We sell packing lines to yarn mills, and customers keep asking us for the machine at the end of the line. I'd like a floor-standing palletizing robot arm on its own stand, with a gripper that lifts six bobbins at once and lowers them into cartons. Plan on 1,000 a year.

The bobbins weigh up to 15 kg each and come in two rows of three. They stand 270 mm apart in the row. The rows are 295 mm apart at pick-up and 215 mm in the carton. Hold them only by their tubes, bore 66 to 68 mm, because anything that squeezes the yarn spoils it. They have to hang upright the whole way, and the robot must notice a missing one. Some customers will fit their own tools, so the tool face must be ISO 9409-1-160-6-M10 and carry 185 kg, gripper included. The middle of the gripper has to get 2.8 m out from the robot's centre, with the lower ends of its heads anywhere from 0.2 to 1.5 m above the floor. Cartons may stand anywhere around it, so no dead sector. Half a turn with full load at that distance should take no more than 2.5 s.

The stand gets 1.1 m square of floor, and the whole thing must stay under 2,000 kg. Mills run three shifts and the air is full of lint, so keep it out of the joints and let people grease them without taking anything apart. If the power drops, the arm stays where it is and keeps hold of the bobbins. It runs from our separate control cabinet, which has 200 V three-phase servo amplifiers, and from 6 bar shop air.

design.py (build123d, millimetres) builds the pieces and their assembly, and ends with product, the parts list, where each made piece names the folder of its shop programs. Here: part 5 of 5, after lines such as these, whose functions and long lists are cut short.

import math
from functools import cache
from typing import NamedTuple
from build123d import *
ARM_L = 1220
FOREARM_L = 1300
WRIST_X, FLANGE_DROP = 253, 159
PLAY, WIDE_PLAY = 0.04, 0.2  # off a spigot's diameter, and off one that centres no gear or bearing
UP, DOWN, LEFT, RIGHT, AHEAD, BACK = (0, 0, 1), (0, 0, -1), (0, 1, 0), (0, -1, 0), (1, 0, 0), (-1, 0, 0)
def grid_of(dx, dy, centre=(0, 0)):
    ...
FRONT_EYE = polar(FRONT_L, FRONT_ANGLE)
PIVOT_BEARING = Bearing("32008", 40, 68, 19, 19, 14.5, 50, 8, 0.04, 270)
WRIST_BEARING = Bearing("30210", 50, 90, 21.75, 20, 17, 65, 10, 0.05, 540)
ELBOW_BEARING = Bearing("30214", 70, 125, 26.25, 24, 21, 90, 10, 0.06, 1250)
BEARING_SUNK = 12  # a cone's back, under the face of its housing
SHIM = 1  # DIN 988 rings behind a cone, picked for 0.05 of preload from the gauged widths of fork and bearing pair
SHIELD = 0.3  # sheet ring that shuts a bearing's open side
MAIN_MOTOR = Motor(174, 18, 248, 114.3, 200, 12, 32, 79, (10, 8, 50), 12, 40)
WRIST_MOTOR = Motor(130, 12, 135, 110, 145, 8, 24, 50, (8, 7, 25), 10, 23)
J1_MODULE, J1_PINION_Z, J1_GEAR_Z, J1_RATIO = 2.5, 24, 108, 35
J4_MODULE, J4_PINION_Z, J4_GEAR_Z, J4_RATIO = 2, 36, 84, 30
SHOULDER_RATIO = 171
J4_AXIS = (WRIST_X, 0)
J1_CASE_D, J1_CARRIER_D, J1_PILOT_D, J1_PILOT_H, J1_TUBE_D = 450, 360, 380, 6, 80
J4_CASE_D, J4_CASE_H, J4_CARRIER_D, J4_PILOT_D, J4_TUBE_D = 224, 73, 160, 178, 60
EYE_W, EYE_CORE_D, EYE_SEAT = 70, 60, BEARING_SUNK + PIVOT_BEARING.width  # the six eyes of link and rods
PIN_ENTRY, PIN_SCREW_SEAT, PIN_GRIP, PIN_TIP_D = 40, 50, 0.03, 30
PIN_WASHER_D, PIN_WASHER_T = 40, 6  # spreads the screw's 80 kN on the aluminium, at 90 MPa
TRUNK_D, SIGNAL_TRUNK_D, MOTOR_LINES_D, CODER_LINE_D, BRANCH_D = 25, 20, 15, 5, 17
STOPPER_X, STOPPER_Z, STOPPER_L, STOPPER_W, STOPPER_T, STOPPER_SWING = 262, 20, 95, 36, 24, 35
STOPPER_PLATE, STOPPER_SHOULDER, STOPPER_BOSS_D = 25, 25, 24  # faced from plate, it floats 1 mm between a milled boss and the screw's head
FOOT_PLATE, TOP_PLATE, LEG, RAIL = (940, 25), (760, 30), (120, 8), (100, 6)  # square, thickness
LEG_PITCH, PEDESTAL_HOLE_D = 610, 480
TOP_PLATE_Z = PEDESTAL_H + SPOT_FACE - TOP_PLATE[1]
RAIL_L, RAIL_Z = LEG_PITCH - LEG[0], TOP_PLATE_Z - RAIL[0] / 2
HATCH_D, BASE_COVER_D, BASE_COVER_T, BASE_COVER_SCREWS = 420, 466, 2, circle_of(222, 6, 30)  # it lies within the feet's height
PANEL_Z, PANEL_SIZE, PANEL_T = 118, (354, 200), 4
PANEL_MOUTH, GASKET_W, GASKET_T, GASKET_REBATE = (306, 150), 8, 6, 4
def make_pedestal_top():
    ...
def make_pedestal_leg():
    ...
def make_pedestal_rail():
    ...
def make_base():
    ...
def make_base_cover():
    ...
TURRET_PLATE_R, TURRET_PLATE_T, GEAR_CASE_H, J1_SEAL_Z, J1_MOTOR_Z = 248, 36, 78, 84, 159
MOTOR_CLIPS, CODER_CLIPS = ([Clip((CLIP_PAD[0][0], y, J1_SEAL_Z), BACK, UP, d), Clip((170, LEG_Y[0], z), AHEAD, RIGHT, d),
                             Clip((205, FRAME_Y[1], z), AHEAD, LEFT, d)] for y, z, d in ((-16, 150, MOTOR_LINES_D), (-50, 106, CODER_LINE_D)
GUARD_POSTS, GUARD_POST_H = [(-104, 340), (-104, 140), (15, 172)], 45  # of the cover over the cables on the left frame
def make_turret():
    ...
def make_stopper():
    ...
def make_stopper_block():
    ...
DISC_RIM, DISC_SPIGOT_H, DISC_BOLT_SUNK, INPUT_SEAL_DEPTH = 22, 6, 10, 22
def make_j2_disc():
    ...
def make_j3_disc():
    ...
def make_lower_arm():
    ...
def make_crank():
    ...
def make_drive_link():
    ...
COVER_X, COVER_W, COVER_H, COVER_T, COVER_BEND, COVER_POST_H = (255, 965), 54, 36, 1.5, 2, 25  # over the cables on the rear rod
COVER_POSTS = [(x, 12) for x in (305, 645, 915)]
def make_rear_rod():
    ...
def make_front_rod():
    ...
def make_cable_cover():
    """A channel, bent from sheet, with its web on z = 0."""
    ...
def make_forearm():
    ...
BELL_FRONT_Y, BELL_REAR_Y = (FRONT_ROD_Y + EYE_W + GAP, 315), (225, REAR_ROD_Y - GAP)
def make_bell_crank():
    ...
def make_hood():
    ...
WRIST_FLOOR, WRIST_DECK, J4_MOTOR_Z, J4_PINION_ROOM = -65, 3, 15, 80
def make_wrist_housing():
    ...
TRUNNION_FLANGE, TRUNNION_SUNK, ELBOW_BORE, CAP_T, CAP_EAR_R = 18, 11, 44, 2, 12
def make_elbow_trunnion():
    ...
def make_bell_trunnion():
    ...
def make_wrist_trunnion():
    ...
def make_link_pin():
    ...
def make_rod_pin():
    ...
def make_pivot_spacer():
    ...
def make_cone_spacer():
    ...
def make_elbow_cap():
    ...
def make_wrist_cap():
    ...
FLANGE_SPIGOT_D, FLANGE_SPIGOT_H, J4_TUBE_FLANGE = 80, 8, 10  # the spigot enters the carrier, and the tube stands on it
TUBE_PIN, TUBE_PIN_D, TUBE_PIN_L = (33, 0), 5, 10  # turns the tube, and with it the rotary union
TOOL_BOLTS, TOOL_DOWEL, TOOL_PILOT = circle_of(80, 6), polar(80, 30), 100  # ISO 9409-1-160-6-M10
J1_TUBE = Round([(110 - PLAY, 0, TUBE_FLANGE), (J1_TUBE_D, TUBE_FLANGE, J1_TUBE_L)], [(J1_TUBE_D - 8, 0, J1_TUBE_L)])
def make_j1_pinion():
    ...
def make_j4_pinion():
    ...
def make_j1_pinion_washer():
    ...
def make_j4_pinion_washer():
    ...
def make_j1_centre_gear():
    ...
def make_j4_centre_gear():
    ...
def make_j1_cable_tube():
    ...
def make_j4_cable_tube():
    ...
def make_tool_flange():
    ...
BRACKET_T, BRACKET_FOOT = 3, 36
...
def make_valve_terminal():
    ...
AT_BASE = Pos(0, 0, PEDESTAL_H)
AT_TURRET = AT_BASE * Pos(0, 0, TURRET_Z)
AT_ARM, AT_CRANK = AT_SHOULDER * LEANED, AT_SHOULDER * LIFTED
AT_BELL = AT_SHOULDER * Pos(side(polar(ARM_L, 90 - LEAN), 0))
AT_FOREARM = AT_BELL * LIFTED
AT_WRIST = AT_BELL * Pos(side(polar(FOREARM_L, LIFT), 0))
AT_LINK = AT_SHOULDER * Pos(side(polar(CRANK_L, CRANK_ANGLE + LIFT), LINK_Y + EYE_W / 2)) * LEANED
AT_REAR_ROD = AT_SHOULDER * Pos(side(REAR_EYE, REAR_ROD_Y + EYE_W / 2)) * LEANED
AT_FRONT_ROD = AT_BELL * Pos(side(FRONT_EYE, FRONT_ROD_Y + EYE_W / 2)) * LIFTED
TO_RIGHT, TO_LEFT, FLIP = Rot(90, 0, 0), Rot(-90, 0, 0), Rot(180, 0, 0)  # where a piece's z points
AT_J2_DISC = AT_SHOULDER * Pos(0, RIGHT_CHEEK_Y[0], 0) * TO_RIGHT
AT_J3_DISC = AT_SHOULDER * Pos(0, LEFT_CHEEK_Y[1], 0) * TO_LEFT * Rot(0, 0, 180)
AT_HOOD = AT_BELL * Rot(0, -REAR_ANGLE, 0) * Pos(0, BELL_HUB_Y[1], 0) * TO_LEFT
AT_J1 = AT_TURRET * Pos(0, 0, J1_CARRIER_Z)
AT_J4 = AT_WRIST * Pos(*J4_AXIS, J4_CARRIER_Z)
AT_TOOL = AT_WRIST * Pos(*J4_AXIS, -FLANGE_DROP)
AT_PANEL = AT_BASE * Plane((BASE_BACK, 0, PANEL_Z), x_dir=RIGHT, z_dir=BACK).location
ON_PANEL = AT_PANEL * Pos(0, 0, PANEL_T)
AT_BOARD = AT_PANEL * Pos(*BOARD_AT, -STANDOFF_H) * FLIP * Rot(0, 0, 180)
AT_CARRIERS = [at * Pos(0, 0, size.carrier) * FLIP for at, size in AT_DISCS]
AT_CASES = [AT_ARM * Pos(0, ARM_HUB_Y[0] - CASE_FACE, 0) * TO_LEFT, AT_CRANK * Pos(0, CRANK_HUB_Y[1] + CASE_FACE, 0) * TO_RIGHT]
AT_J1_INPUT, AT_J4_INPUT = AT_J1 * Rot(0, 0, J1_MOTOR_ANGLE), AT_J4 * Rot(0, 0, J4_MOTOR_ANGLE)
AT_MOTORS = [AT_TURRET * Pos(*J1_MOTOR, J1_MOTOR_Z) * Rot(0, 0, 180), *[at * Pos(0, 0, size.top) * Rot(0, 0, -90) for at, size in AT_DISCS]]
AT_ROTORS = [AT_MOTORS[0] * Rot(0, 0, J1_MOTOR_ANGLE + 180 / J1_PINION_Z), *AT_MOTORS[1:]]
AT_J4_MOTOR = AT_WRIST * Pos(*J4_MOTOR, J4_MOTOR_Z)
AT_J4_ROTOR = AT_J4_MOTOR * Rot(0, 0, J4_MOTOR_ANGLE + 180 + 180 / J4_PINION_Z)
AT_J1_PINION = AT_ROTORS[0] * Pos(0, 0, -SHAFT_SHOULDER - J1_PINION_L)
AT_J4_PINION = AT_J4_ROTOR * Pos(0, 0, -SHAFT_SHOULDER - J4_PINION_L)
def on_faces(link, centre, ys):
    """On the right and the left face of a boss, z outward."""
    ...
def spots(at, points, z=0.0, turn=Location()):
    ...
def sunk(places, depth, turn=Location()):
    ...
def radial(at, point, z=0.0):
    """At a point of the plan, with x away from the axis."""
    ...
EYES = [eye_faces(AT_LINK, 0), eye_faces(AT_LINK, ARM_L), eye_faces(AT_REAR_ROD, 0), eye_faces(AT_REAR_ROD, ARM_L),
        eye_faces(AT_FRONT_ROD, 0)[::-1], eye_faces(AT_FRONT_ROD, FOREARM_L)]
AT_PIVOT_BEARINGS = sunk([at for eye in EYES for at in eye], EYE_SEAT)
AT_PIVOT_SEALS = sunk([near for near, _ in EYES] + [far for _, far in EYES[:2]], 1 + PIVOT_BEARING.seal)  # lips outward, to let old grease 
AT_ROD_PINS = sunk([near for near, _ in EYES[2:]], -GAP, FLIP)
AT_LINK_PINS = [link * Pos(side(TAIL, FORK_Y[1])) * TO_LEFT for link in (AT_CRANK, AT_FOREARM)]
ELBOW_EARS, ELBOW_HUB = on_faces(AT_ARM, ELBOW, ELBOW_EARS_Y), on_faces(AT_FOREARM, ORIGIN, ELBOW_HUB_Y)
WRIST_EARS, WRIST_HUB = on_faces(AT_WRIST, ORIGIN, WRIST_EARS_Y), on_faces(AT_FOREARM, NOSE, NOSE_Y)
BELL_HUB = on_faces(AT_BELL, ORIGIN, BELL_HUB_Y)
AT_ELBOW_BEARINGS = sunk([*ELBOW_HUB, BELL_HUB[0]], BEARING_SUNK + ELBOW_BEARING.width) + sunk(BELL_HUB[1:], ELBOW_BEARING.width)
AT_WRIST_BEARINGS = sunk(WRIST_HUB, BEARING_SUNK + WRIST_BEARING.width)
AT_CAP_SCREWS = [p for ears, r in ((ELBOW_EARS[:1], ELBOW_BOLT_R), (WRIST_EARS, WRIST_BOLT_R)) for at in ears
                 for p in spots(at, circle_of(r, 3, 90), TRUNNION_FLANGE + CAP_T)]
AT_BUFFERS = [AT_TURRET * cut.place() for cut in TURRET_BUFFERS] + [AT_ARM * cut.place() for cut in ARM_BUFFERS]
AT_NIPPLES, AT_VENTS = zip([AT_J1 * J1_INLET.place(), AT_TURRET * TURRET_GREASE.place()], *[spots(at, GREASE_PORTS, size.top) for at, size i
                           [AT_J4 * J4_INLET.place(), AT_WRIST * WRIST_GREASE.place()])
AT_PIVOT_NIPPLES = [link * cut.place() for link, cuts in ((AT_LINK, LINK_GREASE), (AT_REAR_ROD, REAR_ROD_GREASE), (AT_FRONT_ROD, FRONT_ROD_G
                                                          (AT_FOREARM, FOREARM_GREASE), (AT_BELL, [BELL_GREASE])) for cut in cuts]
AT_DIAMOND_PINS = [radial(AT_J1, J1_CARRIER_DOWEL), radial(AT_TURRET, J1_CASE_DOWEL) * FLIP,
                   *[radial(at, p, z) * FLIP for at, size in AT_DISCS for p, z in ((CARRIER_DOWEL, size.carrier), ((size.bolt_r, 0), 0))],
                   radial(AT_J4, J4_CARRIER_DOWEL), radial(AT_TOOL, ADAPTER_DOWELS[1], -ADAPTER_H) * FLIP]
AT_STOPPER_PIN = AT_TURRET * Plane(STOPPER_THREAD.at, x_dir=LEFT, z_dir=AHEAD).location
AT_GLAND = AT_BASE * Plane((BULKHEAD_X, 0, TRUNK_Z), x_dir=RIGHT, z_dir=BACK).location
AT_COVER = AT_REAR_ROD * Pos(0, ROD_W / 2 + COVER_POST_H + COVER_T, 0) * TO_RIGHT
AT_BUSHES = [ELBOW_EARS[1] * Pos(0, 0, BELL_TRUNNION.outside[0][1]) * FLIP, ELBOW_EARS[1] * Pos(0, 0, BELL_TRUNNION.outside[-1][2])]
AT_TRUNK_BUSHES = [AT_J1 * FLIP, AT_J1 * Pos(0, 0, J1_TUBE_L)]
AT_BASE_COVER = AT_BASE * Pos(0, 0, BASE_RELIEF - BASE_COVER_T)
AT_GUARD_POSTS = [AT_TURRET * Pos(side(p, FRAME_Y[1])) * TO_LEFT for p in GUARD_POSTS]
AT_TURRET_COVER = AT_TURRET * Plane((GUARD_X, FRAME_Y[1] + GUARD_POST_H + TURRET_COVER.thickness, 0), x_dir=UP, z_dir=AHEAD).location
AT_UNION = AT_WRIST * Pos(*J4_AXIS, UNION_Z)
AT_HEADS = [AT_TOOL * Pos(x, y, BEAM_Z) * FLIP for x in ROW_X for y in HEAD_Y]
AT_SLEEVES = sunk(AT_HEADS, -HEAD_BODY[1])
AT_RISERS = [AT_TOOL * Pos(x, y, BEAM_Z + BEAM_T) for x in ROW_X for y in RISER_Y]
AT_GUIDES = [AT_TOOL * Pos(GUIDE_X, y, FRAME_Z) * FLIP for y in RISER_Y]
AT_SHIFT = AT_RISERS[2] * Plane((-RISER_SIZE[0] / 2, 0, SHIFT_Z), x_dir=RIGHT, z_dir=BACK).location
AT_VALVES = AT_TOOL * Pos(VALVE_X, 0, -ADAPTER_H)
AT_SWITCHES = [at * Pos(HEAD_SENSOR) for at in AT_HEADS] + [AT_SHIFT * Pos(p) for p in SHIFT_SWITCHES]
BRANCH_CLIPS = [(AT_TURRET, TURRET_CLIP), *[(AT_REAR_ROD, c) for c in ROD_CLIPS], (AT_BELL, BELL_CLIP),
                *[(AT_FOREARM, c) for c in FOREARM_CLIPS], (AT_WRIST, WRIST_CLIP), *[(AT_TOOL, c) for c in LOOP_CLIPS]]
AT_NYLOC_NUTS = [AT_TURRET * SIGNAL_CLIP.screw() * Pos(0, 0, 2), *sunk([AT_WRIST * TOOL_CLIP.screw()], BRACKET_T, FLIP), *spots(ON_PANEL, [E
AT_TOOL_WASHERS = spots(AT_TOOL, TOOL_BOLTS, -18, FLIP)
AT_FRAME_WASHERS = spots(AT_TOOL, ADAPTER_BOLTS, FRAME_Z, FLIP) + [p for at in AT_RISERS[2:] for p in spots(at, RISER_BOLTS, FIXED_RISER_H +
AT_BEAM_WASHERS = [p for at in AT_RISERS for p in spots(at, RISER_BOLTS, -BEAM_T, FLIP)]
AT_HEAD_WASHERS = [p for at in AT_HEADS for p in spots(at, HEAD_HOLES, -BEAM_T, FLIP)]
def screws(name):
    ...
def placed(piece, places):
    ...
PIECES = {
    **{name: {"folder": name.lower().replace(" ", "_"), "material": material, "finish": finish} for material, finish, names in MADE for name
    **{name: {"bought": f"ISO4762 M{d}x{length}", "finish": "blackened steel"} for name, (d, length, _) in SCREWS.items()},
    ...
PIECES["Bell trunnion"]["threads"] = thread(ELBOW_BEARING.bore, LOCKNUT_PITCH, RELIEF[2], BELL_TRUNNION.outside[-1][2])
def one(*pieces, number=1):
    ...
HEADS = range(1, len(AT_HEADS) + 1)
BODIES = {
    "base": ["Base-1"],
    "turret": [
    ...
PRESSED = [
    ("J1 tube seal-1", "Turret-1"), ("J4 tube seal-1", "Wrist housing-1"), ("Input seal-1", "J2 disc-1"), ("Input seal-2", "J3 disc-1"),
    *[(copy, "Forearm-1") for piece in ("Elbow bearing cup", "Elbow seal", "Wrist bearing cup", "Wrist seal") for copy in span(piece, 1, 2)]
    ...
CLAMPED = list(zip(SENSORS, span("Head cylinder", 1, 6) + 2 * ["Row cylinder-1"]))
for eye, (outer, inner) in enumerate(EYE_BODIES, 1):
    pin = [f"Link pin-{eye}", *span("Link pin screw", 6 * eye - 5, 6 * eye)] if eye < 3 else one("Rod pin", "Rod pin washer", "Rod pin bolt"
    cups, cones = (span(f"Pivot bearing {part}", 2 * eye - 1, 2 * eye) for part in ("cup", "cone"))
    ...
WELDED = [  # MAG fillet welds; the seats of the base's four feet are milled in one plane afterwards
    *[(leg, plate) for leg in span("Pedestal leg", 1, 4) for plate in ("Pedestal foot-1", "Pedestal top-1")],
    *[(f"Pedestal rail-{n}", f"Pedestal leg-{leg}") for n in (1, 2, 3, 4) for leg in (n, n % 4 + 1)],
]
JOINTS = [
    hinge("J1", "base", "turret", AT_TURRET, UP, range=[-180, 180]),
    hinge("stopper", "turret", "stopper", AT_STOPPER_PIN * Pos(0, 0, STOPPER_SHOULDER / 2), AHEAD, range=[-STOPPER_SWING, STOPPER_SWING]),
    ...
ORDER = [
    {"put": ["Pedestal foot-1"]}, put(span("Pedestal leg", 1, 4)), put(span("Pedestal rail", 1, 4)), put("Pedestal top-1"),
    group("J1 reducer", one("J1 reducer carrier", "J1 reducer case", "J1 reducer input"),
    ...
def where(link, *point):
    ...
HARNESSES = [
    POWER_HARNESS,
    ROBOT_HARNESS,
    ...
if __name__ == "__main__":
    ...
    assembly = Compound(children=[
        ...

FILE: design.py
        *placed(make_pedestal_leg(), [Rot(0, 0, a) * Pos(-LEG_PITCH / 2, -LEG_PITCH / 2, FOOT_PLATE[1]) for a in range(0, 360, 90)]),  # Pedestal leg
        *placed(make_pedestal_rail(), [Rot(0, 0, a) * Pos(-RAIL_L / 2, -LEG_PITCH / 2, RAIL_Z) * Rot(0, 90, 0) for a in range(0, 360, 90)]),  # Pedestal rail
        Pos(0, 0, TOP_PLATE_Z) * make_pedestal_top(),  # Pedestal top-1
        AT_BASE * make_base(),  # Base-1
        AT_BASE_COVER * make_base_cover(),  # Base cover-1
        AT_TURRET * make_turret(),  # Turret-1
        AT_TURRET * make_stopper_block(),  # Stopper block-1
        AT_STOPPER_PIN * Pos(0, 0, (STOPPER_SHOULDER - STOPPER_T) / 2) * make_stopper(),  # Stopper-1
        AT_STOPPER_PIN * make_stopper_pin(),  # Stopper pin-1
        *placed(make_diamond_pin(), AT_DIAMOND_PINS),  # Diamond pin
        AT_J2_DISC * make_j2_disc(),  # J2 disc-1
        AT_J3_DISC * make_j3_disc(),  # J3 disc-1
        AT_ARM * make_lower_arm(),  # Lower arm-1
        AT_CRANK * make_crank(),  # Crank-1
        AT_LINK * make_drive_link(),  # Drive link-1
        AT_FOREARM * make_forearm(),  # Forearm-1
        AT_BELL * make_bell_crank(),  # Bell crank-1
        AT_HOOD * make_hood(),  # Hood-1
        AT_REAR_ROD * make_rear_rod(),  # Rear rod-1
        AT_FRONT_ROD * make_front_rod(),  # Front rod-1
        AT_WRIST * make_wrist_housing(),  # Wrist housing-1
        AT_TOOL * make_tool_flange(),  # Tool flange-1

        AT_J1 * J1_CARRIER.solid(),  # J1 reducer carrier-1
        AT_J1 * J1_CASE.solid(),  # J1 reducer case-1
        AT_J1_INPUT * J1_INPUT.solid(),  # J1 reducer input-1
        AT_J1_INPUT * Pos(0, 0, J1_INPUT_TOP) * make_j1_centre_gear(),  # J1 centre gear-1
        AT_J1 * make_j1_cable_tube(),  # J1 cable tube-1
        *placed(cable_bush(J1_TUBE.inside[0][0]), AT_TRUNK_BUSHES),  # Trunk bush
        AT_J1 * o_ring(J1_CASE_GLAND),  # J1 case O-ring-1
        AT_J1 * o_ring(J1_TUBE_GLAND),  # J1 tube O-ring-1
        AT_TURRET * Pos(0, 0, GEAR_CASE_H - 4) * FLIP * lip_seal(J1_TUBE_D, 100, 10),  # J1 tube seal-1
        AT_J1_PINION * make_j1_pinion(),  # J1 pinion-1
        AT_J1_PINION * make_j1_pinion_washer(),  # J1 pinion washer-1
        *placed(CARRIER.solid(), AT_CARRIERS),  # Shoulder reducer carrier
        *placed(make_shoulder_case(), AT_CASES),  # Shoulder reducer case
        *placed(make_input_gear(), AT_ROTORS[1:]),  # Shoulder reducer input
        *placed(o_ring(CARRIER_GLAND), AT_CARRIERS),  # Shoulder O-ring
        *placed(flat_ring(12.2, 17.9, INPUT_WASHER_T), sunk(AT_ROTORS[1:], INPUT_WEB[1], FLIP)),  # Input washer
        *placed(lip_seal(50, 72, 8), sunk(AT_MOTORS[1:], INPUT_SEAL_DEPTH - 8, FLIP)),  # Input seal
        *placed(motor_stator(MAIN_MOTOR), AT_MOTORS),  # Motor stator
        *placed(motor_rotor(MAIN_MOTOR), AT_ROTORS),  # Motor rotor
        *placed(motor_brake(MAIN_MOTOR), AT_MOTORS),  # Motor brake
        *placed(motor_coder(MAIN_MOTOR), AT_MOTORS),  # Motor encoder
        *placed(motor_cap(MAIN_MOTOR), AT_MOTORS),  # Motor cap
        *placed(shaft_key(MAIN_MOTOR), [at * key_seat(MAIN_MOTOR).location for at in AT_ROTORS]),  # Motor key
        *placed(o_ring(motor_gland(MAIN_MOTOR)), AT_MOTORS),  # Motor O-ring
        AT_J4_MOTOR * motor_stator(WRIST_MOTOR),  # J4 motor stator-1
        AT_J4_ROTOR * motor_rotor(WRIST_MOTOR),  # J4 motor rotor-1
        AT_J4_MOTOR * motor_brake(WRIST_MOTOR),  # J4 motor brake-1
        AT_J4_MOTOR * motor_coder(WRIST_MOTOR),  # J4 motor encoder-1
        AT_J4_MOTOR * motor_cap(WRIST_MOTOR),  # J4 motor cap-1
        AT_J4_ROTOR * key_seat(WRIST_MOTOR).location * shaft_key(WRIST_MOTOR),  # J4 motor key-1
        AT_J4_MOTOR * o_ring(motor_gland(WRIST_MOTOR)),  # J4 motor O-ring-1
        AT_J4_PINION * make_j4_pinion(),  # J4 pinion-1
        AT_J4_PINION * make_j4_pinion_washer(),  # J4 pinion washer-1
        AT_J4 * J4_CARRIER.solid(),  # J4 reducer carrier-1
        AT_J4 * J4_CASE.solid(),  # J4 reducer case-1
        AT_J4_INPUT * J4_INPUT.solid(),  # J4 reducer input-1
        AT_J4_INPUT * Pos(0, 0, J4_INPUT_TOP) * make_j4_centre_gear(),  # J4 centre gear-1
        AT_J4 * make_j4_cable_tube(),  # J4 cable tube-1
        AT_J4 * Pos(*TUBE_PIN, FLANGE_SPIGOT_H) * DRIVE_PIN.solid(),  # Tube pin-1
        AT_J4 * o_ring(J4_CASE_GLAND),  # J4 case O-ring-1
        AT_J4 * o_ring(J4_TUBE_GLAND),  # J4 tube O-ring-1
        AT_WRIST * Pos(*J4_AXIS, WRIST_DECK - 1) * FLIP * lip_seal(J4_TUBE_D, 80, 8),  # J4 tube seal-1
        AT_UNION * make_union_rotor(),  # Union rotor-1
        AT_UNION * make_union_stator(),  # Union stator-1
        *placed(set_screw(6, 8), [AT_UNION * cut.place() for cut in UNION_SCREWS]),  # Union screw
        *placed(bearing_cup(ELBOW_BEARING), AT_ELBOW_BEARINGS),  # Elbow bearing cup
        *placed(bearing_cone(ELBOW_BEARING), AT_ELBOW_BEARINGS),  # Elbow bearing cone
        *placed(bearing_seal(ELBOW_BEARING), sunk([*ELBOW_HUB, BELL_HUB[0]], 1, FLIP)),  # Elbow seal
        *placed(inner_shield(ELBOW_BEARING), AT_ELBOW_BEARINGS[:2]),  # Elbow shield
        AT_ELBOW_BEARINGS[3] * outer_shield(ELBOW_BEARING),  # Bell shield-1
        *placed(shim(ELBOW_BEARING), sunk(ELBOW_HUB, BEARING_SUNK)),  # Elbow shim
        ELBOW_EARS[0] * make_elbow_trunnion(),  # Elbow trunnion-1
        ELBOW_EARS[1] * make_bell_trunnion(),  # Bell trunnion-1
        *placed(cable_bush(ELBOW_BORE), AT_BUSHES),  # Cable bush
        BELL_HUB[1] * Pos(0, 0, SHIELD) * make_locknut(),  # Locknut-1
        ELBOW_EARS[0] * Pos(0, 0, TRUNNION_FLANGE) * make_elbow_cap(),  # Elbow cap-1
        *placed(bearing_cup(WRIST_BEARING), AT_WRIST_BEARINGS),  # Wrist bearing cup
        *placed(bearing_cone(WRIST_BEARING), AT_WRIST_BEARINGS),  # Wrist bearing cone
        *placed(bearing_seal(WRIST_BEARING), sunk(WRIST_HUB, 1, FLIP)),  # Wrist seal
        *placed(inner_shield(WRIST_BEARING), AT_WRIST_BEARINGS),  # Wrist shield
        *placed(shim(WRIST_BEARING), sunk(WRIST_HUB, BEARING_SUNK)),  # Wrist shim
        *placed(make_wrist_trunnion(), WRIST_EARS),  # Wrist trunnion
        *placed(make_wrist_cap(), sunk(WRIST_EARS, -TRUNNION_FLANGE)),  # Wrist cap
        *placed(make_cap_screw(), AT_CAP_SCREWS + spots(AT_COVER, COVER_POSTS, 0, FLIP) + spots(AT_BASE_COVER, BASE_COVER_SCREWS, 0, FLIP)),  # Cap screw
        AT_TURRET_COVER * make_turret_cover(),  # Turret cover-1
        *placed(standoff(6, 10, GUARD_POST_H, 10), AT_GUARD_POSTS),  # Guard post
        AT_COVER * make_cable_cover(),  # Cable cover-1
        *placed(standoff(5, 8, COVER_POST_H, 10), spots(AT_COVER, COVER_POSTS, COVER_T + COVER_POST_H, FLIP)),  # Cover post
        *placed(bearing_cup(PIVOT_BEARING), AT_PIVOT_BEARINGS),  # Pivot bearing cup
        *placed(bearing_cone(PIVOT_BEARING), AT_PIVOT_BEARINGS),  # Pivot bearing cone
        *placed(bearing_seal(PIVOT_BEARING), AT_PIVOT_SEALS),  # Pivot seal
        *placed(shim(PIVOT_BEARING), sunk([near for near, _ in EYES], BEARING_SUNK)),  # Pivot shim
        *placed(make_pivot_spacer(), sunk([near for near, _ in EYES], BEARING_SUNK - SHIM)),  # Pivot spacer
        *placed(make_cone_spacer(), sunk([near for near, _ in EYES[:2]], EYE_SEAT, FLIP)),  # Cone spacer
        *placed(make_link_pin(), AT_LINK_PINS),  # Link pin
        *placed(make_rod_pin(), AT_ROD_PINS),  # Rod pin
        *placed(flat_ring(17, PIN_WASHER_D, PIN_WASHER_T), sunk(AT_ROD_PINS, PIN_SCREW_SEAT, FLIP)),  # Rod pin washer
        *placed(make_end_cover(), sunk([far for _, far in EYES[2:]] + on_faces(AT_BELL, FRONT_EYE, BELL_FRONT_Y)[1:], 0, FLIP)),  # End cover
        *placed(make_buffer_plate(), AT_BUFFERS),  # Buffer plate
        *placed(make_buffer(), AT_BUFFERS),  # Buffer
        *placed(grease_nipple(10), AT_NIPPLES),  # Grease nipple
        *placed(grease_nipple(6), AT_PIVOT_NIPPLES),  # Pivot nipple
        *placed(make_grease_valve(), AT_VENTS),  # Grease valve
        AT_TURRET * Pos(0, TRUNK_CLIP.on[1], GEAR_CASE_H) * make_trunk_bracket(),  # Trunk bracket-1
        AT_WRIST * Pos(WRIST_X, TOOL_CLIP.on[1] + BRACKET_T, WRIST_DECK) * Rot(0, 0, 180) * make_wrist_bracket(),  # Wrist bracket-1
        AT_GLAND * make_trunk_gland(),  # Trunk gland-1
        AT_TURRET * TRUNK_CLIP.place() * p_clip(TRUNK_D),  # Trunk clip-1
        AT_TURRET * SIGNAL_CLIP.place() * p_clip(SIGNAL_TRUNK_D),  # Signal trunk clip-1
        *placed(p_clip(BRANCH_D), [at * clip.place() for at, clip in BRANCH_CLIPS]),  # Cable clip
        *placed(p_clip(MOTOR_LINES_D), [AT_TURRET * clip.place() for clip in MOTOR_CLIPS]),  # Motor line clip
        *placed(p_clip(CODER_LINE_D), [AT_TURRET * clip.place() for clip in CODER_CLIPS]),  # Coder line clip
        AT_WRIST * TOOL_CLIP.place() * p_clip(TOOL_LINES_D),  # Tool line clip-1
        *placed(make_nyloc_nut(), AT_NYLOC_NUTS),  # Nyloc nut
        AT_PANEL * make_connector_panel(),  # Connector panel-1
        AT_PANEL * Pos(0, 0, -GASKET_REBATE) * make_panel_gasket(),  # Panel gasket-1
        ON_PANEL * Pos(SOCKETS[0]) * panel_socket(SOCKET_MODULES[0]),  # Power socket A-1
        ON_PANEL * Pos(SOCKETS[1]) * panel_socket(SOCKET_MODULES[1]),  # Power socket B-1
        ON_PANEL * Pos(SOCKETS[2]) * panel_socket(SOCKET_MODULES[2]),  # Panel socket-1
        ON_PANEL * Pos(BATTERY_AT) * make_battery_case(),  # Battery case-1
        ON_PANEL * Pos(AIR_INLET) * make_air_bulkhead(),  # Air bulkhead-1
        AT_PANEL * Pos(AIR_INLET) * FLIP * hexagon(22, 5, 16),  # Bulkhead nut-1
        *placed(standoff(3, 5.5, STANDOFF_H, PANEL_T), spots(AT_PANEL, grid_of(*BOARD_HOLES, BOARD_AT), 0, FLIP)),  # Standoff
        AT_BOARD * make_coder_board(),  # Coder board-1
        AT_TOOL * make_gripper_adapter(),  # Gripper adapter-1
        radial(AT_TOOL, TOOL_DOWEL) * make_diamond_pin(),  # Tool dowel-1
        AT_TOOL * Pos(*ADAPTER_DOWELS[0], -ADAPTER_H) * DOWEL.solid(),  # Dowel-1
        AT_TOOL * Pos(0, 0, FRAME_Z) * make_gripper_plate(),  # Gripper plate-1
        *placed(make_gripper_cheek(), [AT_TOOL * Pos(0, y, -ADAPTER_H) * TO_RIGHT for y in (-FRAME_W / 2, FRAME_W / 2 + CHEEK_T)]),  # Gripper cheek
        *placed(make_guide_rail(), AT_GUIDES),  # Guide rail
        *placed(make_carriage(), [at * Pos(ROW_X[0] - GUIDE_X, 0, 0) for at in AT_GUIDES]),  # Carriage
        *placed(make_sliding_riser(), AT_RISERS[:2]),  # Sliding riser
        *placed(make_fixed_riser(), AT_RISERS[2:]),  # Fixed riser
        *placed(make_row_beam(), [AT_TOOL * Pos(x, 0, BEAM_Z) for x in ROW_X]),  # Row beam
        AT_SHIFT * make_row_cylinder(),  # Row cylinder-1
        AT_SHIFT * SHIFT_ROD.solid(),  # Row piston-1
        *placed(make_head_cylinder(), AT_HEADS),  # Head cylinder
        *placed(make_head_piston(), AT_HEADS),  # Head piston
        *placed(make_head_sleeve(), AT_SLEEVES),  # Head sleeve
        *placed(make_draw_rod(), sunk(AT_SLEEVES, -ROD_OUT)),  # Draw rod
        *placed(make_head_collar(), sunk(AT_SLEEVES, -COLLAR_Z)),  # Head collar
        *placed(set_screw(8, 16), [at * HEAD_COLLAR.cuts[0].place(WIDE_PLAY / 2) for at in sunk(AT_SLEEVES, -COLLAR_Z)]),  # Collar screw
        *placed(ring(RING_D, DRAW_ROD_D + 0.2, 0, RING_H), sunk(AT_SLEEVES, -SLEEVE_L)),  # Grip ring
        *placed(make_head_nose(), sunk(AT_SLEEVES, -SLEEVE_L - RING_H)),  # Head nose
        AT_VALVES * make_valve_terminal(),  # Valve terminal-1
        *placed(make_cylinder_switch(), AT_SWITCHES[:len(HEADS)]),  # Head sensor
        *placed(make_cylinder_switch(), AT_SWITCHES[len(HEADS):]),  # Cylinder switch
        *placed(flat_ring(*HEAVY_WASHER[10]), AT_TOOL_WASHERS + AT_FRAME_WASHERS + AT_BEAM_WASHERS),  # Gripper washer
        *placed(flat_ring(*HEAVY_WASHER[6]), AT_HEAD_WASHERS),  # Head washer
        AT_TOOL * Pos(0, 0, FRAME_Z) * make_tool_grommet(),  # Tool grommet-1
        *screws("Base bolt"),  # Base bolt
        *screws("J1 carrier bolt"),  # J1 carrier bolt
        *screws("J1 gear screw"),  # J1 gear screw
        *screws("Turret bolt"),  # Turret bolt
        *screws("Stopper bolt"),  # Stopper bolt
        *screws("Case bolt"),  # Case bolt
        *screws("J2 carrier bolt"),  # J2 carrier bolt
        *screws("J3 carrier bolt"),  # J3 carrier bolt
        *screws("Disc bolt"),  # Disc bolt
        *screws("Motor bolt"),  # Motor bolt
        *screws("J1 draw bolt"),  # J1 draw bolt
        *screws("Input draw bolt"),  # Input draw bolt
        *screws("Trunnion bolt"),  # Trunnion bolt
        *screws("Link pin screw"),  # Link pin screw
        *screws("Rod pin bolt"),  # Rod pin bolt
        *screws("Hood screw"),  # Hood screw
        *screws("J4 case bolt"),  # J4 case bolt
        *screws("J4 gear screw"),  # J4 gear screw
        *screws("J4 motor screw"),  # J4 motor screw
        *screws("J4 draw bolt"),  # J4 draw bolt
        *screws("Flange bolt"),  # Flange bolt
        *screws("Bracket screw"),  # Bracket screw
        *screws("Mast screw"),  # Mast screw
        *screws("Trunk screw"),  # Trunk screw
        *screws("Guard screw"),  # Guard screw
        *screws("Clip screw"),  # Clip screw
        *screws("Gland screw"),  # Gland screw
        *screws("Panel screw"),  # Panel screw

        *screws("Socket screw"),  # Socket screw
        *screws("Board screw"),  # Board screw
        *screws("Earth screw"),  # Earth screw
        *screws("Tool bolt"),  # Tool bolt
        *screws("Frame bolt"),  # Frame bolt
        *screws("Guide screw"),  # Guide screw
        *screws("Carriage screw"),  # Carriage screw
        *screws("Beam bolt"),  # Beam bolt
        *screws("Row cylinder screw"),  # Row cylinder screw
        *screws("Row rod screw"),  # Row rod screw
        *screws("Head screw"),  # Head screw
        *screws("Nose screw"),  # Nose screw
        *screws("Valve screw"),  # Valve screw
        *screws("Cheek screw"),  # Cheek screw
    ])

    product = {
        "name": "Four-axis palletizing robot, 185 kg, with bobbin gripper",
        "yearly": 1000,
        "pieces": PIECES,
        "bodies": BODIES,
        "joins": [[a, b, how] for how, pairs in (("press", PRESSED), ("weld", WELDED), ("clamp", CLAMPED), ("glue", [one("Panel gasket", "Base")]))
                  for a, b in pairs],
        "joints": JOINTS,
        "loops": [{"between": bodies, "at": tuple((link * Pos(length, 0, 0)).position), "axis": LEFT} for bodies, link, length in (
            (["link", "forearm"], AT_LINK, ARM_L), (["rear rod", "bell crank"], AT_REAR_ROD, ARM_L), (["front rod", "wrist"], AT_FRONT_ROD, FOREARM_L))],
        "couples": [
            {"follows": "J1 gear", "drive": "J1", "ratio": -J1_RATIO, "between": one("J1 reducer input", "J1 reducer carrier"), "unit": True},
            {"follows": "J1 rotor", "drive": "J1 gear", "ratio": -J1_GEAR_Z / J1_PINION_Z, "between": one("J1 pinion", "J1 centre gear")},
            *[{"follows": f"J{n + 1} rotor", "drive": f"J{n + 1}", "ratio": -SHOULDER_RATIO, "unit": True,
               "between": one("Shoulder reducer input", "Shoulder reducer case", number=n)} for n in (1, 2)],
            {"follows": "J4 gear", "drive": "J4", "ratio": J4_RATIO, "between": one("J4 reducer input", "J4 reducer carrier"), "unit": True},
            {"follows": "J4 rotor", "drive": "J4 gear", "ratio": -J4_GEAR_Z / J4_PINION_Z, "between": one("J4 pinion", "J4 centre gear")},
        ],
        "followers": [{"joint": "stopper", "between": one("Stopper", "Base"), "pushed": True}],
        "stops": [*[{"joint": "stopper", "at": at, "between": one("Stopper", "Stopper block")} for at in (-STOPPER_SWING, STOPPER_SWING)],
                  *[{"joint": "row", "at": at, "between": one("Row piston", "Row cylinder")} for at in (0, ROW_TRAVEL)],
                  *[{"joint": f"grip {n}", "at": at, "between": one("Head piston", "Head cylinder", number=n)} for n in HEADS for at in (0, GRIP_STROKE)]],
        "bends": [one("Grip ring", "Head nose", number=n) for n in HEADS],
        # Torques: the motor's 40 or 8 N m times the ratio, at 85% efficiency, and no more than the reducer's rating. Cylinders at 6 bar.
        # The link takes the forearm's moment to J3, so 185 kg at full reach ask 5500 N m of J2 and 3150 of J3; the peak is left for speeding up.
        "drives": [
            {"joint": "J1", "by": one("Motor stator", "Motor rotor"), "rated": 4900, "peak": 12000, "speed": 140, "brake": True},
            *[{"joint": f"J{n}", "by": one("Motor stator", "Motor rotor", number=n), "rated": 5800, "peak": 14500, "speed": 140, "brake": True}
              for n in (2, 3)],
            {"joint": "J4", "by": one("J4 motor stator", "J4 motor rotor"), "rated": 470, "peak": 1200, "speed": 305, "brake": True},
            {"joint": "row", "by": one("Row cylinder", "Row piston"), "rated": 680, "peak": 750, "speed": 200},
            *[{"joint": f"grip {n}", "by": one("Head cylinder", "Head piston", number=n), "rated": 1600, "peak": 1700, "speed": 50} for n in HEADS],
        ],
        "tools": [{"on": "Tool flange-1", "at": tuple(AT_TOOL.position), "payload_kg": 185}],
        "harnesses": HARNESSES,
        "order": ORDER,
        "show": [
            {"move": {"J2": 12, "J3": 42, "row": ROW_TRAVEL}, "seconds": 1.2},
            {"move": {f"grip {n}": GRIP_STROKE for n in HEADS}, "seconds": 0.3},
            {"move": {"J2": -25, "J3": 10}, "seconds": 0.9},
            {"move": {"J1": -80, "J4": 170, "row": 0}, "seconds": 1.3},
            {"move": {"J2": 0, "J3": 50}, "seconds": 0.9},
            {"move": {f"grip {n}": 0 for n in HEADS}, "seconds": 0.3},
            {"move": {"J2": -15, "J3": 8}, "seconds": 0.8},
            {"move": {"J1": 0, "J2": 0, "J3": 0, "J4": 0}, "seconds": 1.3},
        ],
        "stands": False,
        "mounted": ["Pedestal foot-1"],
        "spec": {"grams": 1745000, "mates": [["Tool flange-1", "PCD 160"]],
                 "flows": [{"of": "grease", "bar": 0.3, "in": where(nipple, 0, 0, -10), "out": where(vent, 0, 0, -10)}
                           for nipple, vent in zip(AT_NIPPLES, AT_VENTS)]},
    }
